**Kick-off memo: salt water powered dune buggy kit**

We sell science kits to schools and toy shops, and both keep asking for a car that shows electricity being made from salt water. I want a toy dune buggy that a child of eight or over snaps together with bare hands: no tools, screws or glue. We plan 100,000 kits a year. We have our own tool shop and packing line, but nobody on that line adjusts or matches parts.

Power comes from the magnesium plate and air cathode that we already buy and sell as refills. Each measures 14 × 15.2 × 0.5 mm, with a tab 3.8 mm wide and 4.6 mm long on one short side. The pair is rated at 1.1 V and 0.08 W.

What we need:

- It runs for 0.3 hours on one wetting, at 0.4 m/s or more on a hard, level floor.
- Ready to run, it fits within 135 mm long, 100 mm wide and 65 mm high, and weighs no more than 50 g.
- Everything between the wheels clears the floor by at least 9 mm.
- A child can set the front end at least 4 mm higher, and it stays there under the car's weight.
- Something large at the rear turns visibly as the car drives, at under 60 rpm so that the eye can follow it.
- It survives a 30 N thumb on the middle of the cell's cover, and a hand spinning the driven wheels with 0.01 N m.
- A child can stop the car and change a spent plate without tools.
- Spilt salt water does not stop it working.
- It passes EN 71-1 and ASTM F963, with no bare rod ends within reach.
- It costs us no more than €3.00 a kit before packaging.

**Design reasoning**

**What 0.08 W can move**

The cell gives 0.08 / 1.1 = 73 mA. An ordinary iron-cored toy motor commonly idles above 100 mA, so it is out. A voltage booster would not create power, and its board would eat into the €3.00. I choose a coreless 612 motor, 6 mm across and 12 mm long, which starts below 0.6 V and so still runs as the cell fades. On this cell I estimate 0.05 mN m at 5,400 rpm and 0.12 mN m stalled.

At the 50 g limit the car weighs 0.49 N. With rolling drag taken as 4%, a wheel of 18.5 mm radius needs 0.49 × 0.04 × 18.5 = 0.36 mN m. Direct drive would stall. With 80% gear efficiency the reduction must exceed 9:1, and above 26:1, at that motor speed, the car falls below 0.4 m/s. I take 18:1. That gives 0.05 × 18 × 0.8 = 0.72 mN m at 300 rpm, twice the need, and π × 37 mm × 5 rev/s = 0.58 m/s.

**Eighteen to one without touching the floor**

A single stage from an 8-tooth pinion of module 0.4 needs 144 teeth, a gear 58 mm across on an axle 18.5 mm up. It would go through the floor. Two stages do it: 8 to 36 teeth, then 10 to 40. The axle gear's tips reach 8.3 mm from the axle and leave 10.2 mm below. At module 0.5 only about 8.2 mm would remain, short of the 9 mm asked.

A hand on the wheels puts 10 N mm / 8 mm = 1.25 N on the axle gear's teeth. Over a 2.6 mm face, with a form factor of 0.3, that is about 4 MPa, which is easy for acetal. The gears run dry.

**A turbine that the eye can follow**

The moving piece is a twelve-bladed turbine under a half-round cowl. Behind the rear wheels, cowl and tail cone would add some 43 mm and pass the 135 mm limit. I put the turbine ahead of the axle, between the wheels, and let cowl and cone run back above the axle.

A one-to-one bevel pair would spin the turbine at 300 rpm. A one-start worm on the axle and a 10-tooth pinion give 30 rpm in one step. Their shaft lies 11 mm below the turbine's axis, so two equal 22-tooth gears carry the motion up. Even at the motor's extrapolated free speed of 9,300 rpm, the turbine makes only 51 rpm.

The worm locks against being driven backward. A child who forces the turbine by hand loads the small pinion's teeth, and that stays open. The pinion is only pressed onto a smooth shaft. If that takes about 80 N, it should slip at some 80 × 0.75 = 60 N mm, which puts 60 / 2.5 = 24 N on its teeth. That is about 32 MPa if the whole 5 mm face shares the load, but perhaps twice as much, near acetal's yield, because the worm touches only the middle. A test must show whether the teeth last. If they don't, a clutch that slips sooner has to go between turbine and worm.

**A cell that is also the switch**

A cell built into the body would need a switch and would keep its brine. I make it a module that lifts out, so removing it stops the car. From below it holds base, cathode, felt, magnesium and canopy, with the consumable plate nearest the cover.

The base is an open frame. Two bearers 1.2 mm wide touch about 33 of the cathode's 213 mm², so 84% of it can breathe. Air enters and brine leaves by a hole in the tub's floor. Two prongs catch that hole's edges, and I estimate that they hold with 6 N against 1.4 N from the terminals. A knob hangs 1.9 mm below the floor, where a fingertip pushes the module out.

Each terminal is a nickel-plated phosphor bronze spring on a folded leg, pushed into a PP block. Posts stop a finger from flattening the springs.

**A nose that stays where it is put**

The front wheels hang on a fork that swings 20° about a pivot 17.5 mm behind them. The wheel centres drop 5.4 mm relative to the body, which lifts its nose by about 5 mm. A ratchet would add a piece and fixed steps, so friction holds the fork. Each 5.09 mm peg sits between two flats 5.0 mm apart, in a ring that springs oval.

A one-piece fork cannot pass over the body's two stubs. I split it into two arms whose tongues lap over 15 mm and latch.

The thumb acts about 31 mm behind the front axle, so the front wheels take 30 × 51.5 / 82.5 = 18.7 N. That turns the fork against two posts under the tub: 18.7 × 17.5 / 5.7 = 57 N, or 29 N on each. At a post's root, 29 × 5.2 / 5.9 mm³ gives about 26 MPa. The lap's worst corner is nearer its limit, at an estimated 34 MPa if the pivots take none of the moment.

**A body that closes around its contents**

One large chassis moulding could not close round the fork's pegs and would leave the turbine no way in. I use a central tub, two side frames, a rear frame for the drive, and the cowl. Plain pegs locate them. Two split pins through cowl, side frames and tub lock them.

These pieces are ABS, for stiffness and a good surface. The cell base, terminal block and tail cone are PP, because their snaps bend further. The split pins and all gears but the turbine's are acetal. At 100,000 a year every plastic piece is injection moulded, with drafted faces and walls mostly between 1 and 2.5 mm.

**Shafts, bearings and bare ends**

The cost aim rules out ball bearings and a second motor. Steel runs in bores moulded into the rear frame. Axle, countershaft and gear pin are made from 316 stainless wire, against the brine.

The axle comes with worm and gear pressed on and snaps into eyes that open downward, through throats 0.15 mm under its size. None of its knurls has to pass a bearing. The rear wheels' hubs are blind, with 1 mm of plastic over each axle end.

The countershaft comes already turning in the rear frame. Its pinion needs an estimated 80 N, a hard push for a child, so our packing line presses shaft and gears together there. The shaft's ends stop on the floors of the gears' bores, which leaves the line nothing to adjust.

**Leads and order of building**

Two 0.7 mm leads run from the terminals along slots in the tub, through a duct under the turbine and into the motor tube. They arrive soldered to motor and terminals.

1. Snap the terminal block into the tub.
2. Fit motor, motor pinion and orange gear to the rear frame, which holds the countershaft already.
3. Latch the fork's arms on the stubs.
4. Slide on the turbine, then the rear frame.
5. Push in the terminals and press the leads into the tub's slots.
6. Add the right side frame with the leads in its duct, then the left one, cowl and cowl pins.
7. Snap in the axle, then fit the wheels.
8. Stack the cell and push it home.

For service, the cowl pins' prongs are pinched from under the tub's collar.

**Check against the brief**

- **0.3 h on one wetting:** to be tested.
- **0.4 m/s:** 0.58 m/s calculated from estimated motor figures; to be tested.
- **Size:** met, at 118.5 × 88 × 55.2 mm, and about 57 mm high with the nose raised.
- **50 g:** 39 g estimated; to be weighed.
- **9 mm clearance:** met, 10.2 mm under the axle gear.
- **Nose 4 mm higher:** met for travel, about 5 mm at the nose. Holding is to be tested, since ABS relaxes and the grip may fade.
- **Turning piece under 60 rpm:** 30 rpm at the working point and 51 rpm at most, on the same motor figures; to be tested.
- **30 N thumb:** to be tested. The fork's lap has the least margin.
- **0.01 N m on the wheels:** the drive teeth carry it with the turbine free; the press fits are to be tested.
- **Stopping and plate change without tools:** met by layout; the pull that opens the cell is to be tested with children. There is no other switch.
- **Salt water:** to be tested. Stainless shafts, plated terminals and drains serve it.
- **Bare-handed building from eight:** to be tested. The 80 N push on the countershaft's pinion is left to our packing line, whose work on it counts toward the €3.00.
- **EN 71-1 and ASTM F963:** to be tested. The rod ends are covered or headed.
- **€3.00:** not costed. One motor, moulded bearings and no board serve it.

design.py (build123d, millimetres) builds the pieces and their assembly, and ends with product, the parts list, where each made piece names the folder of its shop programs. Its other words: bodies: what moves as one, the first standing still; joins: how the copies of a body hold; joints: a tree, each at 0 in the pose drawn; holds_by: the pair that keeps a setting, or hand, or load; lifted: off the floor for this move; flexible: thin and springy; stops: copies that meet at the end of a range; couples: gears, screws, belts and cables; followers: pushed along until they touch; rolls: how it runs on the floor; cables: drawn only; order: each copy with the way it comes from, and how far; show: about six seconds of the product at work; comes_out: pulls right out; along: threaded on before the wire is fixed; limbs: a latch, tab or flap that bends as part of its piece; yearly: how many are made in a year; spec: the ratings, loads, sizes and flows of such a product; drives: what moves each axis; tolerances: datums, sizes and fits that matter, by piece. Part 1 of 2:

FILE: design.py
"""Salt water dune buggy: a snap-together toy car that runs on a magnesium-air cell.

x runs across (left is +), y from the front wheels to the rear, z up from the floor.
The frame pieces share the car's origin; wheels, gears, pins and electrodes stand on their own axes.
"""
import functools
from math import acos, asin, atan2, cos, degrees, hypot, pi, radians, sin, tan

from build123d import *


SIDES = (1, -1)                     # left and right

# ---- Axes, as (y, z) ----
FRONT_R, FRONT_W, REAR_R, REAR_W = 17, 14.5, 18.5, 17
WHEEL_X = 27                        # inboard rims of all four wheels
WHEELBASE = 82.5
FRONT_HUB, AXLE = (0, FRONT_R), (WHEELBASE, REAR_R)
PIVOT = (17.5, 27)                  # front fork
MOTOR = (71.5, 19.3)
AXIS_Z = 34.7                       # turbine, cowl and tail cone
SHOULDER = (47.3, AXIS_Z)           # cowl pins
SILL_PEG = (29.6, AXIS_Z)
REAR_EYE = (62, 29.2)               # rear frame's pegs
TIE = (64.9, 20.6)                  # its lugs, which keep it from folding

# ---- Walls and fits ----
WALL, DRAFT = 1.1, 1
GRIP, RUN = 0.04, 0.2               # a pressed hole is so much under its peg, a running one over its shaft
SPRUNG_GRIP, STEEL_GRIP = 0.09, 0.02    # the same where ring or peg gives, and for a bore on a knurl
CRUSH = 0.026                       # a peg is this share of its size over the flats of its six-sided socket
SLIP = 0.1                          # play of a piece that is only located
LEAD_IN, PEG_D = 0.3, 2.2
SLIT, PIN_BARB, PIN_BARB_W, PIN_BARB_L = 1.1, 0.38, 1.3, 1.2        # of a split pin

# ---- Wheels ----
TREADS, SPOKES = 9, 3
TREAD_DEPTH, TREAD_W, NOTCH_W = 0.5, 2.5, 4.6
SHOULDER_W, FACE_SINK, FACE_T = 3.2, 0.7, 1.2
LIP, RING, WINDOW = 13.7, 12.2, 10.3            # radii on a front wheel; a rear one is larger in proportion
FRAME_FLAT, OPENING_FLAT, OPENING_TIP, SPOKE_W, BEAD = 6.4, 3.5, 5.2, 6, 1
HUB_R, HUB_H, HUB_BORE_DEPTH, SKIRT_Z = 2.8, 6, 5, 8.8
FRONT_SPOKE_ANGLE, REAR_SPOKE_ANGLE = 68, 60

# ---- Front fork ----
ARM_X, ARM_LEAN, ARM_T = 19.9, -0.42, 3.6       # inner face at the wheel, its splay, thickness
ARM_OUTLINE = [(-1.5, 21.6), (7.2, 28.4), (11, 29.6), (17.5, 30.3), (20.6, 27.6), (21.6, 24.6), (21.6, 20.7), (18, 20.45), (2.5, 14.2), (-1, 16)]
ARM_POCKET = [(4.6, 17.2), (4.8, 21.2), (8.6, 24.4), (12.9, 26.2), (13.6, 24.2), (16.6, 22.3), (16.4, 21.4)]
ARM_OUTER_POCKETS = [[(4.6, 23.4), (8, 26.9), (12.3, 28.2), (12.3, 25.9), (5.6, 21.6)], [(6.4, 17.6), (6.4, 20.6), (12.6, 24.5), (15.4, 21.2)]]
DAMPER = [(3.6, 22.2), (8.4, 25.4)]
DISC_R, DISC_X, BOSS_R, BOSS_X = 5.3, (19.8, 24.5), 3, 14.5
PIVOT_HUB_R, PIVOT_HUB_X, PIVOT_D, PIVOT_END = 3.5, (12.3, 15.9), 5, 18.5
WEB_Y, WEB_Z, WEB_ROOT, WEB_RIDGE = (18.4, 25.6), (20.4, 24.8), 13, 22.2
LAP_X, LAP_Y = 7.5, 21.5            # the arms' tongues lie side by side over twice LAP_X
FRONT_TENON, REAR_TENON = ((19.4, LAP_Y - 0.3), (21.4, 23.6)), ((22.8, 24.6), (21.3, 22.9))      # at the tongues' tips, as (y, z)
TENON_L, TENON_PLAY, LATCH_X, LATCH_BARB = 3.2, 0.03, 11.5, 0.5     # the rear tenon runs through and latches
STUB_D, STUB_END = 3.4, 14.5        # the tub's stubs in the pivot hubs
STOP_X, STOP_Y, STOP_Z = (7.7, 10.4), 14.5, 20.9        # posts that the web stops on
PIN_HEAD_D, PIN_HEAD_H, PIN_JOURNAL_D, PIN_TIP_D = 5.8, 2.2, 3.5, 3

# ---- Tub ----
TUB_X, TUB_Z, FLOOR_Z = 11, 26.5, 27.6
TUB_Y = (17.3, 54.5)
SILL_LINE = [(17.3, 33.9), (24, 34.8), (32, 37.8), (44, 39.6)]
NOSE_BAR, NOSE_BAR_R = (11.5, 30.4), 1.9
HOOP_Y, HOOP_OUTER, HOOP_INNER = (15.5, 17.3), [(8.1, 30.4), (8, 34.6), (5.7, 37.7)], [(6, 30.4), (5.75, 34.4), (4.7, 36.4)]
CELL_Y, CELL_X, CELL_NOSE_X, CELL_KNEE = (17.5, 44.4), 9.6, 7.7, 24.2
CELL_Z, CELL_PLAY = 31, 0.15        # the cell's underside
DECK_X, DECK_Z = 6, CELL_Z - 0.2
LEDGE_X, LEDGE_Y, PINCH_Y = (7.3, 8.5), (28.6, 42), (32, 40)        # the cell rests on the ledges; ribs beside them pinch the leads
FINGER_HOLE, HOLE_CHAMFER = [(3.5, 26), (6.3, 28.6), (6.3, 41.5)], 0.6      # in the floor, under the cell's knob
PANEL, PANEL_DEPTH = [(23, 26), (23, 29), (35.6, 30.8), (37.6, 33.2), (46.2, 26)], 0.3      # sunk in each flank
VENT_X, VENT_Y, VENT_TOP = (8.4, 9.3), (11.2, 13.2), 30.2           # under each cheek's tip
COLLAR_R, COLLAR_FLARE, COLLAR_ROOM_X, SPOILER_R, SPOILER_X = 10.9, 11.9, 9.7, 12.3, 6.2

# ---- Side frames ----
SIDE_X, PIVOT_BOSS_X = 13.6, (16.1, 18.8)
STRUT_OUTLINE, STRUT_T = [(15.4, 30), (22, 34.9), (24.4, 36), (27, 33), (24.6, 31.2), (20.6, 27)], 3.6
STRUT_ROOT = [(23.6, 35.6), (35.4, 38.3), (28.2, 32.4), (25, 31.8)]
STRUT_LEAN = (-0.38, -0.5)          # of its inner face, along y and z
SKID = [(0, 15.2), (6.5, 15.7), (11.9, 17), (SIDE_X, 21.8), (0, 21.8)]
SKID_OUTLINE = [(50.4, 14), (50.6, 21.9), (59.4, 21.9), (59.6, 14)]
PIVOT_BOSS_R, SHOULDER_X = 4.1, 16.4
EYE_R, EYE_X, EYE_PEG_D = 3, (18.1, 20.3), 4
EYE_TOP = REAR_EYE[1] + EYE_R
BELLY_R = (16.5, 18.9)
BELLY_OUTLINE = [(55, 15), (55, 21.6), (56.5, 22.1), (58.2, 26), (58.3, EYE_TOP), (62.9, EYE_TOP), (62.9, 23.5), (61.9, 21.6), (61.5, 15)]
SIDE_OUTLINE = [(25.2, 33.6), (25.4, 35.6), (32, 38), (44, 39.8), (49, 39.6), (51.3, 35.5), (51.5, 30.8), (57.3, 22.8), (57.3, 21.7), (50.8, 21.7), (37, 33.9), (27.5, 32)]
SIDE_BEVELS = [0.2, 1, 1, 0.4, 0.4, 0.2, 0.2, 0.05, 0.05, 1.7, 0.7, 0.2]
# A stay behind the link closes the V
STAY_PLAN = [(TUB_X, 48), (15.6, 48), (16.1, 52), (18.2, 56.6), (18.3, 58.6), (16.2, 58.6), (16.1, 56.6), (14, 55.9), (TUB_X, 52.6)]
STAY_OUTLINE = [(48.5, 36), (54.5, 35.2), (56.6, 32.1), (58.6, 32), (58.6, 29.2), (56.4, 29.9), (52.6, 32.2), (48.5, 32.6)]
TIE_D, TIE_LUG_T, TIE_X = 2.6, 2.4, (10.4, 12.9)
SHOULDER_SPIGOT_D, SHOULDER_SPIGOT_X = 5, 12.5
DUCT_X, DUCT_Y, DUCT_Z = 2, (52, 55.5, 61.4), (16.2, 17.2)      # takes the leads under the turbine

# ---- Cowl, tail cone and turbine ----
COWL_R, COWL_T, COWL_Y = 17.8, 1.3, (58, 65)
TAIL_R, TAIL_Y, TAIL_TIP, TAIL_TIP_R, TAIL_BAND = 7.7, (77, 79), 101.5, 3.1, 2
RAIL_Z, RAIL_X, RAIL_KNEE, LINK_X = (32.8, 36.2), 20, 64, (16.5, 18.3)
CAP_R, CAP_H, COWL_PIN_D = 2.5, 1.2, 2.8
JAW_X, JAW_Y, JAW_Z = (13.6, 15.7), (63.6, 66.3, 68.7), (30.5, EYE_TOP)     # the cowl's jaws and the ledges that they hold
SLOT_Y, SLOT_ANGLES = (66.8, 70.4), (12, 78)
LUG, LUG_X, LUG_TOP = (62.4, 53.3), 3.6, 55.2
SPIGOT_D, SPIGOT_H, CONE_BEAD = 11.6, 2.5, 0.3
BLADES, BLADE_R, ROTOR_Y, ROTOR_R = 12, 15.7, (55, 61.6, 64.6), (11.6, 12.3)
BLADE_Z, BLADE_T, BLADE_PITCH = 2, 1.9, 1.9         # a blade starts so far behind the cup's mouth; its rear edge is set round by the pitch
LAND_LEAN = 0.3                     # the land at its foot widens so much toward the rear
SPINDLE_D, SPINDLE_SHOULDER, SPINDLE_TIP = 3, ROTOR_Y[2] + RUN, 68.3    # the tub's spindle carries the turbine and seats the rear frame
POST_R, POST_X = 2.3, 1.2           # the rear frame's post takes its tip

# ---- Drive: tooth counts and modules ----
MODULE, MOTOR_TEETH, WHEEL_TEETH, STEP_TEETH, AXLE_TEETH = 0.4, 8, 36, 10, 40
TURBINE_MODULE, PINION_TEETH, COUNTER_TEETH, ROTOR_TEETH = 0.5, 10, 22, 22
SHIFT, BACKLASH, PRESSURE_ANGLE = 0.35, 0.06, 20        # pinions take the shift and their wheels give it up
RATIO = WHEEL_TEETH / MOTOR_TEETH * AXLE_TEETH / STEP_TEETH
MOTOR_D, MOTOR_L, MOTOR_SHAFT_D, MOTOR_SHAFT_L, MOTOR_FACE_X = 6, 12, 0.8, 4, -18     # a 612 coreless motor
SHAFT_D, BORE_FLOOR = 1.5, 0.9      # pinions are pressed on until the shaft meets the floor of their bore
MOTOR_PINION_BORE, WHITE_PINION_BORE = MOTOR_SHAFT_D - 0.04, SHAFT_D - 0.07     # these two grip smooth shafts
PINION_LEAD = 1                     # their tapered mouths start them straight
MOTOR_PINION_BAND, WHITE_PINION_BAND, SEAT_BAND = 0.03, 0.032, 0.04     # plus or minus, on these bores and on the motor's seat
GEAR_PIN_L, GEAR_PIN_HEAD_D, GEAR_PIN_HEAD_H = 9.3, 2.5, 0.5
AXLE_D, AXLE_L, ROD_CHAMFER = 2, 2 * (WHEEL_X + HUB_BORE_DEPTH), 0.2
AXLE_EYE_R, AXLE_FLOAT = 3.3, 0.5
CLIP_ANGLE, CLIP_GRIP, CLIP_W = -70, 0.15, 2.2       # the eyes open this way; their throats are so much under the axle, over this width
TUBE_R, TUBE_X, PLATE_X = 4.3, 20.6, (16.1, 18)
ORANGE_X, ORANGE_T, STEP_L, AXLE_GEAR_T = -20.8, 1.4, 4, 2.6
MOTOR_GAP, MOTOR_COLLAR, PINION_L, COUNTER_GEAR_T, PARTITION_X = 0.5, 1, 5, 2.4, 1.3
PINION_Y = (ROTOR_Y[1] + 0.6, WHEELBASE - PINION_L / 2)         # front faces of the gear at the turbine and the pinion on the worm
COUNTER = (0, AXIS_Z - TURBINE_MODULE * (COUNTER_TEETH + ROTOR_TEETH) / 2)      # their shaft, as (x, z)
SHAFT_L = PINION_Y[1] + PINION_L - PINION_Y[0] - 2 * BORE_FLOOR
BARREL_D, BARREL_X = 2.5, (ORANGE_X, 3)     # the axle's thick stretch: the axle gear stops on one end of it, the worm on the other
WORM_L, WORM_LEAD, WORM_R = 9, pi * TURBINE_MODULE, COUNTER[1] - REAR_R - TURBINE_MODULE * (PINION_TEETH / 2 + SHIFT)

# ---- Cell and terminals ----
BASE_X, BASE_Y, BASE_TOP, BASE_SIDE = 8.35, (24.6, 43), 35, 0.9     # the thin sides are the springs of the barbs
BARB, BARB_Y, BARB_Z = 0.4, (30, 34), (32.4, 32.8, 34.2)        # foot, crest and top of the barbs that hold the canopy
BEARER_W, KEEL, GUTTER = 1.2, 0.8, 0.5                          # two bearers carry the stack over the open floor
CATCH_X, CATCH_Y = (5.45, FINGER_HOLE[-1][0] - 0.05), (29.5, 32.5)      # the two prongs that hold the cell in the tub
CATCH_PRELOAD, CATCH_BARB, CATCH_RAMP, CATCH_TIP = 0.25, 0.4, 55, 24.6  # bent so far when home, and so much further to let go
KNOB_X, KNOB_L = 2.6, 6
HOOK_T, HOOK_Y, HOOK_BARB = 1, (21.4, 23.6), 0.4                # the two hooks of the terminal block
LAYER, PLATE_W, PLATE_L, FABRIC_OVER = 0.5, 14, 15.2, 0.4
TAB_X, TAB_W, TAB_L = 3.4, 3.8, 4.6
FABRIC_T, FABRIC_PRESSED = 1, 0.8
STACK_Y, STACK_Z = sum(BASE_Y) / 2, CELL_Z + WALL
ANODE_Z = STACK_Z + LAYER + FABRIC_PRESSED
CANOPY_ROWS = [(17.5, 7.7, 33.8, 37.2), (21.5, 8.75, 34.5, 39.6), (27, 9.45, 35.7, 42), (35.5, 9.6, 37.6, 44.3), (44.4, 9.5, 38.8, 45.4)]    # y, half width, eaves, crest
FINGER_Y, FINGER_X, FINGER_Z = 33.2, 8, 36.3
LIP_DEPTH, LIP_Z = 0.6, (39.2, 40.7)        # a nail lip over each grip, its underside at the front and the rear
STRIP_T, STRIP_W, STRIP_R, TERMINAL_Y = 0.15, 2.6, 0.4, 18.5
TERMINAL_RUNS, TERMINAL_BENDS = (1.9, 2.4, 4.8, 0.7), (-180, -80, -45)     # return leg, leg, arm and tip, with the bends between
TERMINAL_FREE, SOCKET_H = (6, 7), 1.2       # degrees that the fold stands open out of its socket, and the arm higher without the cell
BACKSTOP_X, BACKSTOP_Y, BACKSTOP_DROP = (2.1, 3.6), (22, 23.2), 0.6       # a post under each knuckle, so far below the tab
VISOR_Y, VISOR_Z = (15, 16.1), (32.2, 34.1)
LEAD_D = 0.7


# ======== Sketch helpers ========

def polar(centre, radius, angle):
    return centre[0] + radius * cos(radians(angle)), centre[1] + radius * sin(radians(angle))


def bearing_to(a, b):
    return degrees(atan2(b[1] - a[1], b[0] - a[0]))


def rectangle(u, v):
    return [(u[0], v[0]), (u[1], v[0]), (u[1], v[1]), (u[0], v[1])]


def both_sides(half):
    """A half outline with its mirror image."""
    return [*half, *[(-u, v) for u, v in reversed(half)]]


def inset(outline, by):
    """The outline with each edge moved inward, by one distance or by one for each edge."""
    n = len(outline)
    by = by if isinstance(by, list) else [by] * n
    edges = list(zip(outline, outline[1:] + outline[:1]))
    hand = 1 if sum(a[0] * b[1] - a[1] * b[0] for a, b in edges) > 0 else -1
    lines = []
    for (a, b), d in zip(edges, by):
        length = hypot(b[0] - a[0], b[1] - a[1])
        nu, nv = hand * (a[1] - b[1]) / length, hand * (b[0] - a[0]) / length
        lines.append((nu, nv, nu * a[0] + nv * a[1] + d))
    return [((c * e - b * f) / (a * e - b * d), (a * f - c * d) / (a * e - b * d)) for (a, b, c), (d, e, f) in zip(lines[-1:] + lines, lines)]


def at_x(x, outline, lean=0):
    """A side view (y, z) set in space; lean splays it."""
    return [Vector(x + lean * y, y, z) for y, z in outline]


def at_y(y, outline):
    """A front view (x, z) set in space."""
    return [Vector(x, y, z) for x, z in outline]


def at_z(z, outline):
    """A plan (x, y) set in space."""
    return [Vector(x, y, z) for x, y in outline]


def face(points):
    return Face(Wire.make_polygon(points))


def facets(*sections):
    """A straight loft through polygons, with flat facets."""
    faces = [face(sections[0]), face(sections[-1])]
    for low, high in zip(sections, sections[1:]):
        for a, b, c, d in zip(low, low[1:] + low[:1], high[1:] + high[:1], high):
            flat = abs((b - a).cross(d - a).normalized().dot(c - a)) < 1e-7
            faces += [face([a, b, c, d])] if flat else [face([a, b, c]), face([a, c, d])]
    return Solid(Shell(faces)).fix()


def drafted(place, outline, start, end, angle=DRAFT):
    """An outline drawn from start to end (at_x, at_y or at_z), narrowing by the draft angle."""
    return facets(place(start, outline), place(end, inset(outline, abs(end - start) * tan(radians(angle)))))


def turned(profile, origin=(0, 0, 0), along=(0, 0, 1)):
    """A profile of (radius, height) revolved about an axis."""
    plane = Plane(origin, z_dir=along)
    return Solid.revolve(face([plane.from_local_coords((r, 0, h)) for r, h in profile]), 360, Axis(origin, along))


def round_x(centre, *steps):
    """A round body across the car, through (radius, x) steps."""
    return turned([(0, steps[0][1]), *steps, (0, steps[-1][1])], (0, *centre), (1, 0, 0))


def round_y(centre, *steps):
    """A round body along the car about (x, z), through (radius, y) steps."""
    return turned([(0, steps[0][1]), *steps, (0, steps[-1][1])], (centre[0], 0, centre[1]), (0, 1, 0))


def round_z(centre, *steps):
    """An upright round body, through (radius, z) steps."""
    return turned([(0, steps[0][1]), *steps, (0, steps[-1][1])], (*centre, 0))


def peg(d, root, tip):
    """Steps of a peg with a lead-in at its tip."""
    lead = LEAD_IN if tip > root else -LEAD_IN
    return (d / 2, root), (d / 2, tip - lead), (d / 2 - LEAD_IN * 0.6, tip)


def bore_steps(d, start, end, lead_in=0.15):
    """Steps of a bore with a lead-in at its start."""
    lead = lead_in if end > start else -lead_in
    return (d / 2 + 0.12, start), (d / 2, start + lead), (d / 2, end)


def socket(place, centre, d, mouth, end):
    """A six-sided hole with a lead-in (at_x or at_y): its flats crush a little and grip the round peg."""
    corner, lead = (d - min(d * CRUSH, SPRUNG_GRIP)) / 2 / cos(radians(30)), LEAD_IN if end > mouth else -LEAD_IN
    return facets(*(place(at, [polar(centre, corner + grow, 15 + 60 * k) for k in range(6)]) for at, grow in ((mouth, 0.1), (mouth + lead, 0), (end, 0))))


def split_pin(steps, d, root, seat):
    """A pin turned through (radius, z) steps that ends in two prongs: they part at z = root, and their barbs bear at z = seat."""
    r, tip = d / 2, seat + PIN_BARB_L
    with BuildPart() as pin:
        add(round_z((0, 0), (r + PIN_BARB, seat), (r + PIN_BARB, seat + 0.3), (r - 0.05, tip)))
        Box(2 * d, PIN_BARB_W, 2 * tip, mode=Mode.INTERSECT)
        add(round_z((0, 0), *steps, (r, seat + 0.6), (r - 0.05, tip)))
        with BuildSketch(Plane.XZ), Locations((0, tip)):
            SlotOverall(2 * (tip - root), SLIT, rotation=90)
        extrude(amount=d, both=True, mode=Mode.SUBTRACT)
    return pin.part


def pair(shape):
    return [shape, shape.mirror(Plane.YZ)]


def gear_face(module, teeth, shift, z=0, stub=0):
    """Involute spur teeth, the first one on +x; stub shortens them at tip and root, in modules."""
    pitch, alpha = module * teeth / 2, radians(PRESSURE_ANGLE)
    base, root = pitch * cos(alpha), pitch - module * (1.25 - shift - stub)
    tip = pitch + module * (1 + shift - stub - (0.15 if teeth < 12 else 0))
    thick = module * (pi / 2 + 2 * shift * tan(alpha)) - BACKLASH

    def half(r):
        a = acos(min(base / r, 1))
        return degrees(thick / (2 * pitch) + tan(alpha) - alpha - tan(a) + a)

    def point(r, angle):
        return Vector(*polar((0, 0), r, angle), z)

    start = max(base, root)
    radii, edges = (start, (start + tip) / 2, tip), []
    for k in range(teeth):
        mid, step = 360 * k / teeth, 360 / teeth
        edges += [Edge.make_three_point_arc(*(point(r, mid + side * half(r)) for r in radii)) for side in (-1, 1)]
        edges.append(Edge.make_line(point(tip, mid - half(tip)), point(tip, mid + half(tip))))
        gap = [point(start, mid + half(start)), point(start, mid + step - half(start))]
        if start > root:
            gap[1:1] = [point(root, mid + half(start)), point(root, mid + step - half(start))]
        edges += [Edge.make_line(a, b) for a, b in zip(gap, gap[1:])]
    return Face(Wire(edges))


def hexagon(flat, tip):
    """A triangle with its corners cut off: distances of the flats and of the tips."""
    half = (flat - tip / 2) / sin(radians(60))
    return [polar((0, 0), hypot(tip, half), 120 * k + side * degrees(atan2(half, tip))) for k in range(SPOKES) for side in (-1, 1)]


def spider(flat, width, reach):
    """A triangle with a spoke at each corner."""
    root = 2 * (flat - width / 2 * sin(radians(60)))
    arm = [(root, -width / 2), (reach, -width / 2), (reach, width / 2), (root, width / 2)]
    return [polar((0, 0), hypot(*p), 120 * k + bearing_to((0, 0), p)) for k in range(SPOKES) for p in arm]


def around(shape, count, start=0):
    return [shape.rotate(Axis.Z, start + 360 * k / count) for k in range(count)]


# ======== Wheels ========

def wheel_funnel(radius, width):
    """The six-sided opening that leads down to the hub."""
    k = radius / FRONT_R
    return facets(at_z(HUB_H, hexagon(3.1, 2.9)), at_z(SKIRT_Z, hexagon(OPENING_FLAT - 0.2, OPENING_TIP - 0.9)),
                  at_z(width + 1, hexagon(OPENING_FLAT * k, OPENING_TIP * k + 0.1)))


def wheel(radius, width, bore):
    """A hollow drum, open at z = 0; bore is the hole in its hub."""
    k, step, edge = radius / FRONT_R, 0.4 * width, width - SHOULDER_W
    land, back = width - FACE_SINK, width - FACE_SINK - FACE_T

    def groove(*rows):
        return facets(*(at_z(z, [(radius - deep, -w / 2), (radius + 1, -w / 2 - 0.5), (radius + 1, w / 2 + 0.5), (radius - deep, w / 2)]) for z, deep, w in rows))

    def rib(profile, middle, thick):
        half = [(r, z, thick / 2 + z * tan(radians(0.6))) for r, z in profile]
        return facets(*([Vector(r, middle + side * t, z) for r, z, t in half] for side in (-1, 1)))

    with BuildPart() as part:
        add(turned([(radius, 0), (radius - 0.1, step), (radius - 0.4, step + 0.6), (radius - 0.5, edge), (LIP * k, width), (RING * k + 0.2, width),
                    (RING * k, land), (WINDOW * k, land), (WINDOW * k, back), (RING * k + 0.6, back), (radius - 2, edge - 1), (radius - 1.5, 0)]))
        # spokes, with a bead along each window
        extrude(face(at_z(back, spider(FRAME_FLAT * k, SPOKE_W * k, WINDOW * k + 0.3))), FACE_T + FACE_SINK, dir=(0, 0, 1))
        extrude(face(at_z(land, spider((FRAME_FLAT - BEAD) * k, (SPOKE_W - 2 * BEAD) * k, WINDOW * k + 1))), FACE_SINK, dir=(0, 0, 1), mode=Mode.SUBTRACT)
        # skirt, legs, twin ribs and hub
        add(facets(at_z(SKIRT_Z, hexagon(OPENING_FLAT + 0.85, OPENING_TIP + 0.3)), at_z(back, hexagon(OPENING_FLAT * k + 1.1, 6.5 * k))))
        add(around(rib([(0, 2.6), (3.1, 2.6), (OPENING_TIP + 0.2, SKIRT_Z - 0.3), (5.7 * k, back + 0.3), (0, back + 0.3)], 0, 2.4), SPOKES))
        gusset = [(2, 1), (3.4, 1), (7.5 * k, width - 6.5), (radius - 1.3, 2), (radius - 1.5, edge - 0.5), (RING * k + 0.5, back + 0.3), (2, back + 0.3)]
        for side in (-1, 1):
            add(around(rib(gusset, side * 1.15, 0.9), SPOKES))
        add(round_z((0, 0), (HUB_R - 0.15, 0), (HUB_R, HUB_H)))
        add(wheel_funnel(radius, width), mode=Mode.SUBTRACT)
        add(bore, mode=Mode.SUBTRACT)
        # tread: at each spoke the groove opens into a notch in the shoulder
        inner = [(1, TREAD_DEPTH, TREAD_W - 0.3), (step, TREAD_DEPTH + 0.1, TREAD_W - 0.15), (step + 0.6, TREAD_DEPTH + 0.35, TREAD_W - 0.1)]
        plain = groove(*inner, (edge - 0.2, TREAD_DEPTH + 0.45, TREAD_W), (edge + 1, 2.1, TREAD_W + 0.05), (width, 2.15, TREAD_W + 0.1))
        notched = groove(*inner, (edge - 2.4, TREAD_DEPTH + 0.4, TREAD_W), (edge - 2.2, TREAD_DEPTH + 0.41, NOTCH_W), (edge - 0.5, TREAD_DEPTH + 0.5, NOTCH_W + 0.1),
                         (width + 0.1, radius - LIP * k + 0.3, NOTCH_W + 0.3))
        add([(plain if n % SPOKES else notched).rotate(Axis.Z, 360 * n / TREADS) for n in range(TREADS)], mode=Mode.SUBTRACT)
    return part.part


def make_front_wheel():
    return wheel(FRONT_R, FRONT_W, round_z((0, 0), *bore_steps(PIN_TIP_D + SLIP, 0, HUB_H)))


def make_rear_wheel():
    return wheel(REAR_R, REAR_W, round_z((0, 0), *bore_steps(AXLE_D - STEEL_GRIP, 0, HUB_BORE_DEPTH)))


def make_wheel_pin():
    """The head bears on z = 0; the wheel's hub sits between the shoulder and the barbs."""
    shoulder = WHEEL_X - BOSS_X + RUN
    with BuildPart() as part:
        head = [(PIN_HEAD_D / 2 - 0.5, -PIN_HEAD_H), (PIN_HEAD_D / 2 - 0.05, -PIN_HEAD_H + 0.5), (PIN_HEAD_D / 2, 0)]
        shank = [(PIN_JOURNAL_D / 2 + 0.12, 0), (PIN_JOURNAL_D / 2, shoulder), (PIN_TIP_D / 2, shoulder)]
        add(split_pin(head + shank, PIN_TIP_D, shoulder + HUB_H / 2 - 0.4, shoulder + HUB_H + 0.15))
        with BuildSketch(Plane.XY.offset(-PIN_HEAD_H)):
            Circle(1.8)
            Rectangle(4, 0.9, mode=Mode.SUBTRACT)
        extrude(amount=0.8, mode=Mode.SUBTRACT)
    return part.part


# ======== Front fork ========

WEB = [(WEB_Y[0], WEB_Z[0]), (WEB_Y[1], WEB_Z[0]), (WEB_Y[1], WEB_Z[1] - 1.4), (WEB_RIDGE, WEB_Z[1]), (WEB_Y[0] + 0.4, WEB_Z[1]), (WEB_Y[0], STOP_Z + 0.8)]     # it meets the stops low, on a long lever
WEB_REACH = hypot(WEB_RIDGE - PIVOT[0], WEB_Z[1] - PIVOT[1])
FORK_SWING = int(degrees(asin((TUB_Z - PIVOT[1]) / WEB_REACH)) - bearing_to(PIVOT, (WEB_RIDGE, WEB_Z[1])) + 0.5)     # until the web meets the tub
BARB_ROOM = rectangle((-WEB_ROOT - 1, -LATCH_X), (LAP_Y + 0.3, 30))       # from above: the notch in the right arm's root that the latch's barb springs into


def tenon(section, root, tip):
    """A square tenon across the car, with a lead-in at its tip."""
    outline, lead = rectangle(*section), 2 * LEAD_IN if tip > root else -2 * LEAD_IN
    return facets(at_x(root, outline), at_x(tip - lead, outline), at_x(tip, inset(outline, LEAD_IN)))


def latch_window():
    """The right arm's mortise: the latch bends forward in it as it goes through."""
    (front, back), height = REAR_TENON
    outline = inset(rectangle((front - LATCH_BARB - 0.05, back), height), -TENON_PLAY)
    return facets(at_x(-LAP_X, inset(outline, -0.15)), at_x(-LAP_X - 1.2, outline), at_x(-LATCH_X, outline))


@functools.cache
def arm():
    """An arm with the cross web up to the other arm's root, as on the left side."""
    inner, outer = ARM_X, ARM_X + ARM_T
    foot, head = (Vector(inner + ARM_LEAN * y + 0.7, y, z) for y, z in DAMPER)
    with BuildPart() as part:
        add(facets(*(at_x(inner + x, inset(ARM_OUTLINE, by), ARM_LEAN) for x, by in ((0, 0.5), (0.6, 0.05), (ARM_T / 2, 0), (ARM_T - 0.6, 0.05), (ARM_T, 0.5)))))
        add(facets(at_x(inner - 1, inset(ARM_POCKET, -0.3), ARM_LEAN), at_x(inner + 1.2, inset(ARM_POCKET, 0.1), ARM_LEAN)), mode=Mode.SUBTRACT)
        for pocket in ARM_OUTER_POCKETS:
            add(facets(at_x(outer + 0.5, inset(pocket, -0.1), ARM_LEAN), at_x(outer - 1.1, inset(pocket, 0.1), ARM_LEAN)), mode=Mode.SUBTRACT)
        # a dummy damper between two blocks
        add(Solid.make_cylinder(1.5, (head - foot).length, Plane(foot, z_dir=head - foot)))
        for block in ([(0.2, 20.4), (2.6, 23.7), (4.8, 21.6), (2.2, 18.8)], [(6.9, 26.6), (10.6, 28.4), (11.4, 25.2), (8.5, 23.2)]):
            add(facets(at_x(inner + 1.4, block, ARM_LEAN), at_x(inner - 0.6, inset(block, 0.1), ARM_LEAN), at_x(inner - 1.1, inset(block, 0.6), ARM_LEAN)))
        # room beside the body
        add(round_x(PIVOT, (PIVOT_BOSS_R + 0.3, PIVOT_HUB_X[1]), (PIVOT_BOSS_R + 0.5, 22)), mode=Mode.SUBTRACT)
        add(drafted(at_x, rectangle((14, 25), (WEB_Z[1] - 0.6, 33)), 9, PIVOT_HUB_X[0] + 0.2), mode=Mode.SUBTRACT)
        # wheel disc and boss, pivot hub and peg, cross web
        add(round_x(FRONT_HUB, (BOSS_R - 0.1, BOSS_X), (BOSS_R, DISC_X[0] + 0.3), (DISC_R - 0.9, DISC_X[0] + 0.3), (DISC_R - 0.8, DISC_X[0]), (DISC_R - 0.3, DISC_X[0]), (DISC_R - 0.05, DISC_X[0] + 0.3),
                    (DISC_R, inner + ARM_T / 2), (DISC_R - 0.05, DISC_X[1]), (DISC_R - 1.1, DISC_X[1]), (DISC_R - 1.2, DISC_X[1] - 1.8), (BOSS_R + 0.1, DISC_X[1] - 1.8), (BOSS_R, WHEEL_X - RUN)))
        add(round_x(PIVOT, (PIVOT_HUB_R - 0.5, PIVOT_HUB_X[0]), (PIVOT_HUB_R - 0.2, PIVOT_HUB_X[0] + 0.5), (PIVOT_HUB_R - 0.15, 14.3), (PIVOT_HUB_R - 0.2, PIVOT_HUB_X[1]), *peg(PIVOT_D + SPRUNG_GRIP, PIVOT_HUB_X[1], PIVOT_END)))
        add(drafted(at_x, inset(WEB, -0.03), WEB_ROOT, -LAP_X + SLIP / 2, 0.6))
        gusset = [(STOP_X[1] + RUN, WEB_Y[0] + 0.45), (WEB_ROOT + 0.5, WEB_Y[0] - 1.6), (WEB_ROOT + 0.5, WEB_Y[0] + 1), (STOP_X[1] + RUN, WEB_Y[0] + 1)]      # in the web's corner
        add(facets(at_z(WEB_Z[0] + 0.6, gusset), at_z(WEB_Z[1] - 0.3, gusset)))
        add(round_x(PIVOT, *bore_steps(STUB_D + 0.3, PIVOT_HUB_X[0], STUB_END + RUN), (1.25, STUB_END + RUN), (1.3, PIVOT_END)), mode=Mode.SUBTRACT)
        bore = (PIN_JOURNAL_D + RUN) / 2
        add(round_x(FRONT_HUB, (bore + 0.12, BOSS_X), (bore, WHEEL_X)), mode=Mode.SUBTRACT)
    return part.part


def make_left_arm():
    """Its tongue lies behind the right arm's, and latches in that arm's root."""
    (front, back), height = REAR_TENON
    seat = -LATCH_X - SLIP
    with BuildPart() as part:
        add(arm())
        beside = [(-LAP_X - 1, WEB_Y[0] - 1), (LAP_X, WEB_Y[0] - 1), (LAP_X, LAP_Y - 0.1), (-LAP_X - 1, LAP_Y + 0.7)]
        add(facets(at_z(WEB_Z[0] - 0.2, beside), at_z(WEB_Z[1] + 0.1, beside)), mode=Mode.SUBTRACT)
        mortise = inset(rectangle(*FRONT_TENON), -TENON_PLAY)
        add(facets(at_x(LAP_X, inset(mortise, [-0.15, 0, -0.15, -0.15])), at_x(LAP_X + 0.6, mortise), at_x(LAP_X + TENON_L + RUN, mortise)), mode=Mode.SUBTRACT)
        latch = [(-LAP_X + 1, front), (-LAP_X + 1, back), (seat, back), (seat, back + LATCH_BARB), (seat - 0.4, back + LATCH_BARB), (seat - 1.9, back - 0.3), (seat - 1.9, front + 0.1)]
        add(facets(at_z(height[0], latch), at_z(height[1], latch)))
    return part.part


def make_right_arm():
    """Its tongue lies in front of the left arm's, and ends in a tenon in that arm's root."""
    with BuildPart() as part:
        add(mirror(arm(), Plane.YZ, mode=Mode.PRIVATE))
        beside = [(-LAP_X, LAP_Y + 0.1), (LAP_X + 1, LAP_Y - 0.2), (LAP_X + 1, 30), (-LAP_X, 30)]
        for plan in (beside, BARB_ROOM):
            add(facets(at_z(WEB_Z[0] - 0.2, plan), at_z(WEB_Z[1] + 0.1, plan)), mode=Mode.SUBTRACT)
        add(tenon(FRONT_TENON, LAP_X - 1, LAP_X + TENON_L))
        add(latch_window(), mode=Mode.SUBTRACT)
    return part.part


# ======== Body ========

def cell_plan(grow):
    """The cell module's outline from above."""
    return inset(both_sides([(CELL_NOSE_X, CELL_Y[0]), (CELL_X, CELL_KNEE), (CELL_X, CELL_Y[1])]), -grow)


def bay_end(z):
    """The bay for the cell ends on a leaning plane, where the room under the collar begins."""
    return CELL_Y[1] + CELL_PLAY + (z - CELL_Z) * tan(radians(2.2))


def collar_room():
    """The hollow under the collar, open below."""
    wide, rear = COLLAR_ROOM_X, TUB_Y[1] - 1.3
    with BuildPart() as room:
        add(round_y((0, AXIS_Z), (wide - 0.05, CELL_Y[1] - 1), (wide - 0.05, TUB_Y[1])))
        add(facets(at_z(20, rectangle((-wide - 0.15, wide + 0.15), (CELL_Y[1] - 1, TUB_Y[1]))), at_z(AXIS_Z + 1, rectangle((-wide, wide), (CELL_Y[1] - 1, TUB_Y[1])))))
        ends = [(bay_end(20), 20), (rear + 0.3, 20), (rear - 0.2, 48), (bay_end(48), 48)]
        add(facets(at_x(-12, ends), at_x(12, ends)), mode=Mode.INTERSECT)
    return room.part


CHEEK = [(10.2, [(7.9, 29.6), (9.2, 29.6), (9.5, 29.9), (9.6, 30.4), (9.3, 30.9), (7.9, 30.9), (7.6, 30.4)]),
         (13.5, [(7.7, 27.3), (10.4, 27.3), (11.8, 29.2), (11.9, 32.4), (10.1, 33.9), (7.7, 33.9), (7.6, 30.4)]),
         (20.5, [(7.7, 27.3), (10.4, 27.3), (11.8, 29.2), (11.9, 32.4), (10.1, 34.2), (7.7, 34.2), (7.6, 30.4)]),
         (25.5, [(7.7, 27.3), (10.2, 27.3), (10.5, 29.2), (10.9, AXIS_Z), (10.1, 35), (7.7, 35), (7.6, 30.4)])]


def make_tub():
    """The middle of the body: nose, hoop, bay for the cell and collar."""
    lean = tan(radians(0.7))
    hull = both_sides([(TUB_X - 0.1, TUB_Z), (TUB_X, AXIS_Z), (TUB_X - 0.08, 41)])
    side = [(CELL_KNEE, TUB_Z), (CELL_KNEE + 0.2, SILL_LINE[1][1]), *SILL_LINE[2:], (TUB_Y[1], SILL_LINE[-1][1]), (TUB_Y[1], 30.5), (46, TUB_Z)]
    with BuildPart() as part:
        add(facets(at_y(TUB_Y[0], hull), at_y(TUB_Y[1], hull)))
        add(facets(at_x(-12, side), at_x(12, side)), mode=Mode.INTERSECT)
        add(pair(facets([Vector(TUB_X - PANEL_DEPTH - (AXIS_Z - z) * lean, y, z) for y, z in PANEL], at_x(TUB_X + 1, inset(PANEL, -0.6)))), mode=Mode.SUBTRACT)
        add(pair(facets(*(at_y(y, section) for y, section in CHEEK))))
        add(pair(drafted(at_z, rectangle((DECK_X, TUB_X - 0.3), (WEB_Y[0] - 0.6, CELL_KNEE + 2)), DECK_Z, TUB_Z, 0.7)))
        add(round_x(NOSE_BAR, (NOSE_BAR_R - 0.3, -8), (NOSE_BAR_R - 0.3, -6.3), (NOSE_BAR_R, -6), (NOSE_BAR_R, 6), (NOSE_BAR_R - 0.3, 6.3), (NOSE_BAR_R - 0.3, 8)))
        # hoop
        arch = both_sides(HOOP_OUTER) + both_sides(HOOP_INNER)[::-1]
        add(facets(*([Vector(x, y + way * (z - NOSE_BAR[1]) * lean, z) for x, z in arch] for y, way in zip(HOOP_Y, (2, -1)))))
        lintel = both_sides([(5.9, 35), (5, 36.7)])
        add(facets(at_y(HOOP_Y[1] - 1.3, lintel), at_y(HOOP_Y[1] - 0.15, lintel)))
        # collar and spoiler
        with BuildPart(mode=Mode.PRIVATE) as collar:
            add(round_y((0, AXIS_Z), (COLLAR_R, CELL_Y[1]), (COLLAR_R + 0.2, 51.5), (COLLAR_FLARE, TUB_Y[1])))
            split(bisect_by=Plane.XY.offset(SILL_LINE[-1][1] - 0.05))
        with BuildPart(mode=Mode.PRIVATE) as spoiler:
            add(round_y((0, AXIS_Z), (COLLAR_R - 0.2, 45), (SPOILER_R - 0.3, 46.6), (SPOILER_R + 0.3, TUB_Y[1])))
            add(drafted(at_z, both_sides([(SPOILER_X + 0.2, 44), (SPOILER_X + 0.2, 50.6), (SPOILER_X - 0.3, 51), (SPOILER_X - 0.3, 56)]), 42, 49, 3), mode=Mode.INTERSECT)
        add([collar.part, spoiler.part])
        add(collar_room(), mode=Mode.SUBTRACT)
        # bay for the cell
        rise = (50 - CELL_Z) * lean
        add(facets(at_z(DECK_Z, cell_plan(CELL_PLAY)), at_z(50, cell_plan(CELL_PLAY + rise))), mode=Mode.SUBTRACT)
        add(facets(*(at_z(z, rectangle((-x, x), (CELL_KNEE + 1.4 - (z - FLOOR_Z) * lean, bay_end(z)))) for z, x in ((FLOOR_Z, CELL_X), (48, CELL_X + 0.26)))), mode=Mode.SUBTRACT)
        # ledges, with a slot beside each into which a lead is pressed
        add(pair(drafted(at_z, rectangle(LEDGE_X, LEDGE_Y), FLOOR_Z, CELL_Z, 0.7)))
        for y in PINCH_Y:
            crest = CELL_X - LEAD_D + GRIP
            rib = [(LEDGE_X[1] - 0.2, FLOOR_Z), (crest, FLOOR_Z), (crest - 0.02, FLOOR_Z + 1.4), (LEDGE_X[1] - 0.2, FLOOR_Z + 2.6)]
            add(pair(facets(at_y(y - 0.4, rib), at_y(y + 0.4, rib))))
        # a fingertip pushes the cell out through this hole; its edges hold the catch, and air comes in and spilt brine leaves by it
        hole = both_sides(FINGER_HOLE)
        add(facets(at_z(TUB_Z, hole), at_z(FLOOR_Z - HOLE_CHAMFER, hole), at_z(FLOOR_Z, inset(hole, -HOLE_CHAMFER))), mode=Mode.SUBTRACT)
        # seat of the terminal block
        add(drafted(at_z, rectangle((-9.65, 9.65), (18.9, CELL_KNEE - 0.2)), TUB_Z - 0.1, FLOOR_Z + 0.2), mode=Mode.SUBTRACT)
        add(drafted(at_z, rectangle((-DECK_X, DECK_X), (CELL_KNEE - 1, CELL_KNEE + 2)), CELL_Z, FLOOR_Z), mode=Mode.SUBTRACT)
        # the fork's stops
        add(pair(facets(at_z(27.5, rectangle(STOP_X, (STOP_Y, WEB_Y[0] + 0.07))), at_z(STOP_Z, inset(rectangle(STOP_X, (WEB_Y[0] - 1.8, WEB_Y[0] + 0.08)), 0.07)))))
        add(pair(drafted(at_z, rectangle(VENT_X, VENT_Y), 27, VENT_TOP, 0.7)), mode=Mode.SUBTRACT)
        # stubs for the fork, pegs and spigots for the side frames, and the turbine's spindle
        add(pair(round_x(PIVOT, (2.3, STOP_X[1] - 0.6), (2.3, PIVOT_HUB_X[0] - RUN), *peg(STUB_D, PIVOT_HUB_X[0] - RUN, STUB_END))))
        add(pair(round_x(SILL_PEG, *peg(PEG_D, TUB_X - 0.5, TUB_X + 1.7))))
        add(pair(round_x(SHOULDER, *peg(SHOULDER_SPIGOT_D, TUB_X - 0.5, SHOULDER_SPIGOT_X))))
        add(pair(round_x(SHOULDER, *bore_steps(COWL_PIN_D + SLIP / 2, SHOULDER_SPIGOT_X, 9))), mode=Mode.SUBTRACT)
        add(round_y((0, AXIS_Z), (2.5, TUB_Y[1]), (2.4, ROTOR_Y[0] - RUN), (SPINDLE_D / 2 + 0.05, ROTOR_Y[0] - RUN), (SPINDLE_D / 2 - 0.05, SPINDLE_SHOULDER), *peg(PEG_D, SPINDLE_SHOULDER, SPINDLE_TIP)))
    return part.part


def strut_x(y, z):
    """The strut's inner face, which leans in from the pivot boss to the sill."""
    return PIVOT_BOSS_X[0] + STRUT_LEAN[0] * (y - 19) + STRUT_LEAN[1] * (z - 30)


EYE_SEAT = (REAR_EYE[0] - 2.4, REAR_EYE[1] - 2.8)       # the square corner that keys the rear frame
TIE_TAB = [(58.5, 18.6), (58.5, 22), *(polar(TIE, 1.8, angle) for angle in range(75, -76, -30))]
DUCT = [(DUCT_Y[0], DUCT_Z[1] + 1.1), (DUCT_Y[1] - 1.5, DUCT_Z[0]), (DUCT_Y[2] + 1, DUCT_Z[0]), (DUCT_Y[2] + 1, DUCT_Z[1]), (DUCT_Y[1] + 0.1, DUCT_Z[1]), (DUCT_Y[1] + 0.1, DUCT_Z[1] + 1.1)]


def eye_seat():
    return drafted(at_x, rectangle((EYE_SEAT[0] - 0.1, 70), (EYE_SEAT[1] - 0.1, 36)), 12, EYE_X[0], 0.7)

@functools.cache
def make_left_side():
    """Strut, sill, shoulder, V-brace and half of the belly ring."""
    with BuildPart() as part:
        add(facets(*([Vector(strut_x(y, z) + out, y, z) for y, z in inset(STRUT_OUTLINE, by)] for out, by in ((0, 0), (STRUT_T, 0.4)))))
        split(bisect_by=Plane.YZ.offset(PIVOT_BOSS_X[1] - 0.4), keep=Keep.BOTTOM)
        add(facets(at_x(TUB_X, SIDE_OUTLINE), at_x(SIDE_X, inset(SIDE_OUTLINE, SIDE_BEVELS))))
        add(facets(at_x(TUB_X, STRUT_ROOT), at_x(19.2, inset(STRUT_ROOT, 0.35), -0.17)))
        split(bisect_by=Plane((strut_x(0, 0), 0, 0), z_dir=(1, -STRUT_LEAN[0], -STRUT_LEAN[1])))
        split(bisect_by=Plane.YZ.offset(TUB_X))
        add(round_y((0, AXIS_Z), (BELLY_R[0], BELLY_OUTLINE[2][0]), (BELLY_R[0], ROTOR_Y[1])), mode=Mode.SUBTRACT)      # room for the blades
        with BuildPart(mode=Mode.PRIVATE) as skid:
            add(facets(at_y(45, SKID), at_y(65, SKID)))
            add(facets(at_x(0, SKID_OUTLINE), at_x(TUB_X - 1, inset(SKID_OUTLINE, 0.15)), at_x(SIDE_X + 0.2, inset(SKID_OUTLINE, [3.4, 0.2, 0.3, 0.3]))), mode=Mode.INTERSECT)
        with BuildPart(mode=Mode.PRIVATE) as ring:
            add(round_y((0, AXIS_Z), (BELLY_R[1], 50), (BELLY_R[1], 61), (BELLY_R[1] - 0.7, 63)))
            add(drafted(at_x, BELLY_OUTLINE, 0, 20, 0.7), mode=Mode.INTERSECT)
            add(skid.part)
            add(drafted(at_x, [(58.5, 18.3), (58.5, 22.2), (62.1, 22.4), (61.8, 18.4)], 0, TIE_X[0] + 0.1, 0.7))       # foot of the tab
            # rear eye
            add(round_x(REAR_EYE, (EYE_R, EYE_X[0]), (EYE_R - 0.05, EYE_X[1] - 0.4), (EYE_R - 0.3, EYE_X[1])))
            pad = [(58.3, 26), (58.3, EYE_TOP - 0.3), (62.9, EYE_TOP - 0.1), (62.9, 25), (59.1, 25)]
            add(facets(at_x(13, pad), at_x(EYE_X[0] + 0.2, inset(pad, 0.07)), at_x(EYE_X[0] + 1.7, inset(pad, [0.5, 0.3, 0.1, 0.9, 0.6]))))
            add(round_y((0, AXIS_Z), (BELLY_R[0], 49), (BELLY_R[0], 68)), mode=Mode.SUBTRACT)
            add(eye_seat(), mode=Mode.SUBTRACT)
        add(ring.part)
        with BuildPart(mode=Mode.PRIVATE) as stay:
            add(drafted(at_x, STAY_OUTLINE, TUB_X, EYE_X[1], 0.7))
            add(facets(at_z(28, STAY_PLAN), at_z(37, STAY_PLAN)), mode=Mode.INTERSECT)
            add(drafted(at_x, rectangle((45, 60), (EYE_TOP - 0.15, 40)), EYE_X[1], LINK_X[0] - 0.35, 0.7), mode=Mode.SUBTRACT)
        add(stay.part)
        # tab with a peg for the rear frame's lug
        add(drafted(at_x, TIE_TAB, *TIE_X))
        add(round_x(TIE, *peg(TIE_D, TIE_X[0], TIE_X[0] - TIE_LUG_T)))
        # half of the duct; both leads are laid in the right half, clear of the seam
        add(drafted(at_x, rectangle(DUCT_Y[1:], (SKID[0][1], DUCT_Z[1])), 0, DUCT_X + 1.1))
        add(facets(at_x(0, DUCT), at_x(DUCT_X, DUCT)), mode=Mode.SUBTRACT)
        add(round_x(PIVOT, (PIVOT_BOSS_R, PIVOT_BOSS_X[0]), (PIVOT_BOSS_R, PIVOT_BOSS_X[1] - 0.3), (PIVOT_BOSS_R - 0.3, PIVOT_BOSS_X[1])))
        # shoulder: disc, block and boss
        add(round_x((SHOULDER[0] - 0.6, SHOULDER[1] + 0.2), (3.8, SIDE_X - 1), (3.6, SIDE_X + 0.7)))
        block = [(44, 36.5), (43.8, 39.4), (44.6, 40.2), (46.6, 40.2), (47.5, 39.2), (47.5, 36.5)]
        add(facets(at_x(TUB_X, block), at_x(15.4, inset(block, 0.1)), at_x(16, inset(block, 0.6))))
        add(round_x(SHOULDER, (CAP_R + 0.05, SIDE_X), (CAP_R, SHOULDER_X)))
        for centre, d, end in ((SHOULDER, SHOULDER_SPIGOT_D, SHOULDER_SPIGOT_X + SLIP), (SHOULDER, COWL_PIN_D, SHOULDER_X), (SILL_PEG, PEG_D, TUB_X + 1.8)):
            add(socket(at_x, centre, d, TUB_X, end), mode=Mode.SUBTRACT)
        add(round_x(REAR_EYE, *bore_steps(EYE_PEG_D + SLIP, EYE_X[0], EYE_X[1])), mode=Mode.SUBTRACT)       # a slip fit: the thin eye stands unstressed
        bore = PIVOT_D / 2
        add(round_x(PIVOT, (bore, TUB_X), (bore, PIVOT_BOSS_X[1] - 0.6), (bore + 0.5, PIVOT_BOSS_X[1] - 0.5), (bore + 0.6, PIVOT_BOSS_X[1])), mode=Mode.SUBTRACT)
        # the pivot's ring bears on two flats only: it springs oval on its peg and keeps the fork where it is set
        with BuildSketch(Plane.YZ.offset(TUB_X)), Locations(PIVOT):
            Circle(PIVOT_D / 2 + 0.15)
            Rectangle(PIVOT_D, 2 * PIVOT_D, mode=Mode.INTERSECT)
        extrude(amount=PIVOT_BOSS_X[1] - TUB_X, mode=Mode.SUBTRACT)
    return part.part


def make_right_side():
    with BuildPart() as part:
        add(mirror(make_left_side(), Plane.YZ, mode=Mode.PRIVATE))
    return part.part


# ======== Cowl and turbine ========

def taper_r(y):
    """Outer radius of the cowl's tapered back."""
    return COWL_R - 0.2 + (TAIL_R - COWL_R + 0.2) * (y - COWL_Y[1]) / (TAIL_Y[0] - COWL_Y[1])


LINK_INSIDE = [(0, 40), (LINK_X[0] + 0.09, 40), (LINK_X[0] - 0.13, COWL_Y[0]), (0, COWL_Y[0])]       # the room between the links, from above
COWL_ROOM = [(COWL_R - COWL_T - 0.15, COWL_Y[0] - 1), (COWL_R - COWL_T - 0.3, COWL_Y[1] - 0.5), (taper_r(TAIL_Y[0]) - 1.7, TAIL_Y[0] + 0.3)]      # its inside, as (radius, y)


def cowl_slot():
    """A slot in the tapered back, with its rear corners cut off."""
    centre, (first, last) = (0, AXIS_Z), SLOT_ANGLES
    return facets(*(at_y(y, [centre, polar(centre, 30, first + trim), polar(centre, 30, last - trim)]) for y, trim in ((SLOT_Y[0], 0), (SLOT_Y[1] - 1, 0), (SLOT_Y[1], 6))))


def make_cowl():
    """Half a drum with a tapered back; its links reach forward to the shoulders."""
    centre, low = (0, AXIS_Z), RAIL_Z[0]
    rail = [(LINK_X[0] - 0.3, SHOULDER[0]), (LINK_X[1] - 0.2, SHOULDER[0]), (LINK_X[1] - 0.1, SHOULDER[0] + CAP_R + 0.2), (RAIL_X, 57.3), (RAIL_X, RAIL_KNEE), (TAIL_R + 0.4, TAIL_Y[0] + 0.5), (4, TAIL_Y[0] + 0.5), (LINK_X[0] - 1, RAIL_KNEE - 1)]
    with BuildPart() as part:
        add(round_y(centre, (COWL_R - 0.4, COWL_Y[0]), (COWL_R - 0.1, COWL_Y[0] + 0.3), (COWL_R, LUG[0]), (COWL_R - 0.2, COWL_Y[1]), (taper_r(TAIL_Y[0]), TAIL_Y[0])))
        under = [(50, 10), (50, low + 0.5), (90, low + 0.5), (90, 10)]
        add(facets(at_x(-25, under), at_x(25, under)), mode=Mode.SUBTRACT)
        add(pair(cowl_slot()), mode=Mode.SUBTRACT)
        # links and rails, grooved along their sides
        with BuildPart(mode=Mode.PRIVATE) as link:
            add(facets(at_z(low - 1, rail), at_z(RAIL_Z[1] + 1, rail)))
            height = [(SHOULDER[0], low + 0.25), (LUG[0], low), (TAIL_Y[0] + 1, low + 0.3), (TAIL_Y[0] + 1, RAIL_Z[1] - 0.3), (LUG[0], RAIL_Z[1]), (SHOULDER[0], RAIL_Z[1] - 0.25)]
            add(facets(at_x(0, height), at_x(25, height)), mode=Mode.INTERSECT)
            groove = [(LINK_X[1] - 0.5, 50.4), (RAIL_X - 1, 57.5), (RAIL_X - 1, RAIL_KNEE - 0.2), (TAIL_R - 0.6, TAIL_Y[0] + 1), (24, TAIL_Y[0] + 1), (24, 50.4)]
            middle = sum(RAIL_Z) / 2
            add(facets(at_z(middle - 0.65, groove), at_z(middle + 0.65, groove)), mode=Mode.SUBTRACT)
            add(round_x(SHOULDER, (CAP_R, LINK_X[0] - 0.3), (CAP_R, LINK_X[1])))
            split(bisect_by=Plane.XY.offset(EYE_TOP + 0.05))        # flat below, to pass over the rear eyes
            add(facets(at_z(low - 2, LINK_INSIDE), at_z(RAIL_Z[1] + 2, LINK_INSIDE)), mode=Mode.SUBTRACT)
            add(socket(at_x, SHOULDER, COWL_PIN_D, LINK_X[1] + 0.2, LINK_X[0] - 1), mode=Mode.SUBTRACT)
        add(pair(link.part))
        # spine, and the lug on top
        add(facets(*(at_y(y, rectangle((-w, w), (AXIS_Z + taper_r(y) - 1.5, AXIS_Z + taper_r(y) + 0.7))) for y, w in ((LUG[0] + 1.1, 1.4), (TAIL_Y[0] + 0.5, 1.1)))))
        with BuildPart(mode=Mode.PRIVATE) as ear:
            outline = [(58.8, 51.2), (60.6, LUG_TOP - 0.1), (LUG[0], LUG_TOP), (64.6, LUG_TOP - 0.1), (67.2, 49)]
            add(facets(at_x(0, outline), at_x(LUG_X + 1, outline)))
            add(facets(*(at_y(y, rectangle((LUG_X - 1.1 + by, LUG_X - by), (45, 60))) for y, by in ((57, 0.08), (LUG[0], 0), (68, 0.08)))), mode=Mode.INTERSECT)
        add(pair(ear.part))
        add(round_x(LUG, (1.7, 0.5 - LUG_X), (1.7, LUG_X - 0.5)))
        add(pair(round_x(LUG, (0.85, 1), (0.9, LUG_X + 0.1))), mode=Mode.SUBTRACT)
        # ring, end wall and the spigot for the tail cone, whose mouth has room to go oval over two barbs
        neck, crest = SPIGOT_D / 2 - 0.35, SPIGOT_D / 2 + CONE_BEAD + 0.03
        add(round_y(centre, (TAIL_R, TAIL_Y[0]), (TAIL_R - 0.03, TAIL_Y[1] - 0.6), (TAIL_R - 0.4, TAIL_Y[1]),
                    (crest - 0.1, TAIL_Y[1]), (neck + 0.05, TAIL_Y[1] + 0.7), (neck, TAIL_Y[1] + SPIGOT_H)))
        with BuildPart(mode=Mode.PRIVATE) as barbs:
            add(round_y(centre, (neck, TAIL_Y[1] + 0.65), (crest, TAIL_Y[1] + 1.3), (crest, TAIL_Y[1] + 1.6), (neck + 0.15, TAIL_Y[1] + SPIGOT_H)))
            with Locations((0, TAIL_Y[1], AXIS_Z)):
                Box(2 * SPIGOT_D, 3 * SPIGOT_H, 3.6, mode=Mode.INTERSECT)
        add(barbs.part)
        add(round_y(centre, *COWL_ROOM), mode=Mode.SUBTRACT)
        add(round_y(centre, (neck - WALL - 0.05, TAIL_Y[1] - 0.3), (neck - WALL, TAIL_Y[1] + SPIGOT_H)), mode=Mode.SUBTRACT)
        # jaws that rest on the rear frame's ledges and hook under them
        front, throat, back = JAW_Y
        under, over = JAW_Z[0] - 0.15, JAW_Z[1]
        jaws = [(front, over + 0.3), (front + 0.5, over), (throat, over), (throat, under), (front + 0.5, under), (front, under - 0.3), (front, under - 1.8),
                (throat, under - 2), (back, under - 1.7), (back, over + 1.7), (throat, over + 1.7), (front, over + 1.5)]
        add(pair(facets(at_x(JAW_X[0], jaws), at_x(JAW_X[1], jaws))))
    return part.part


def make_tail_cone():
    """Open at z = 0, where a bead in its mouth snaps over the barbs of the cowl's spigot."""
    length, slope, bead = TAIL_TIP - TAIL_Y[1], 19, SPIGOT_D / 2
    seat = bead + CONE_BEAD
    tip, base = (0, length - TAIL_TIP_R), TAIL_R - 0.4
    with BuildPart() as part:
        with BuildSketch(Plane.XZ):
            with BuildLine():
                outer, inner = ([polar(tip, r, angle) for angle in (slope, 55, 90)] for r in (TAIL_TIP_R, TAIL_TIP_R - 1.3))
                Polyline((base + 0.2, 0), (base + 0.1, TAIL_BAND), (base - 0.25, TAIL_BAND + 0.2))
                ThreePointArc((base - 0.25, TAIL_BAND + 0.2), (base - 1.45, length * 0.45), outer[0])
                ThreePointArc(*outer)
                Line(outer[2], inner[2])
                ThreePointArc(*inner)
                ThreePointArc(inner[0], (base - 2.7, length * 0.45), (seat, 2))
                Polyline((seat, 2), (seat, 1.25), (bead, 0.95), (bead, 0.55), (seat, 0), (base + 0.2, 0))
            make_face()
        revolve(axis=Axis.Z)
    return part.part


def make_cowl_pin():
    """It holds link, side frame and tub together: the cap bears on z = 0, and the barbs inside the tub's wall."""
    seat = LINK_X[1] - COLLAR_ROOM_X + 0.15
    with BuildPart() as part:
        add(split_pin([(CAP_R - 0.25, -CAP_H), (CAP_R, 0.25 - CAP_H), (CAP_R, 0), (COWL_PIN_D / 2, 0)], COWL_PIN_D, seat - 5, seat))
    return part.part


ROTOR_RIM, ROTOR_END = (y - ROTOR_Y[0] for y in ROTOR_Y[1:])


def blade_section(z, shift, reach):
    """A blade's cross-section, from the cup's wall to that radius."""
    return at_z(z, rectangle((ROTOR_R[0] - 0.6, reach), (shift - BLADE_T / 2, shift + BLADE_T / 2)))


def make_turbine():
    """A cup with pitched blades, open to the front at z = 0, with a ring of gear teeth on its back."""
    rim, end = ROTOR_RIM, ROTOR_END
    with BuildPart() as part:
        add(round_z((0, 0), (ROTOR_R[0], 0), (ROTOR_R[1], rim)))
        add(around(facets(blade_section(BLADE_Z, 0, BLADE_R - 0.1), blade_section(rim, BLADE_PITCH, BLADE_R - 0.05)), BLADES))
        # a land at the foot of each blade's back
        add(around(facets(blade_section(BLADE_Z, 0, ROTOR_R[1] + 0.1), at_z(rim, rectangle((ROTOR_R[0] - 0.6, ROTOR_R[1] + 0.04), (-BLADE_T / 2 - LAND_LEAN, BLADE_PITCH)))), BLADES))
        add(turned([(2.7, 0), (10.5, 0), (10.4, rim - WALL), (2.8, rim - WALL)]), mode=Mode.SUBTRACT)
        extrude(gear_face(TURBINE_MODULE, ROTOR_TEETH, 0, rim, 0.15), end - rim, dir=(0, 0, 1))
        add(turned([(2.7, rim), (3.8, rim), (3.85, end), (2.65, end)]), mode=Mode.SUBTRACT)
        bore = (SPINDLE_D + RUN) / 2
        add(round_z((0, 0), (bore + LEAD_IN, 0), (bore + 0.045, LEAD_IN), (bore - 0.05, end)), mode=Mode.SUBTRACT)
    return part.part


# ======== Rear frame and drive ========

def orange_centre():
    """Where the orange gear meshes with both the motor's pinion and the axle gear."""
    a, b = MODULE * (MOTOR_TEETH + WHEEL_TEETH) / 2, MODULE * (STEP_TEETH + AXLE_TEETH) / 2
    c = hypot(AXLE[0] - MOTOR[0], AXLE[1] - MOTOR[1])
    return polar(MOTOR, a, bearing_to(MOTOR, AXLE) + degrees(acos((a * a + c * c - b * b) / (2 * a * c))))


ORANGE = orange_centre()
GEAR_PIN_X = ORANGE_X - ORANGE_T - STEP_L - RUN / 2     # under its head
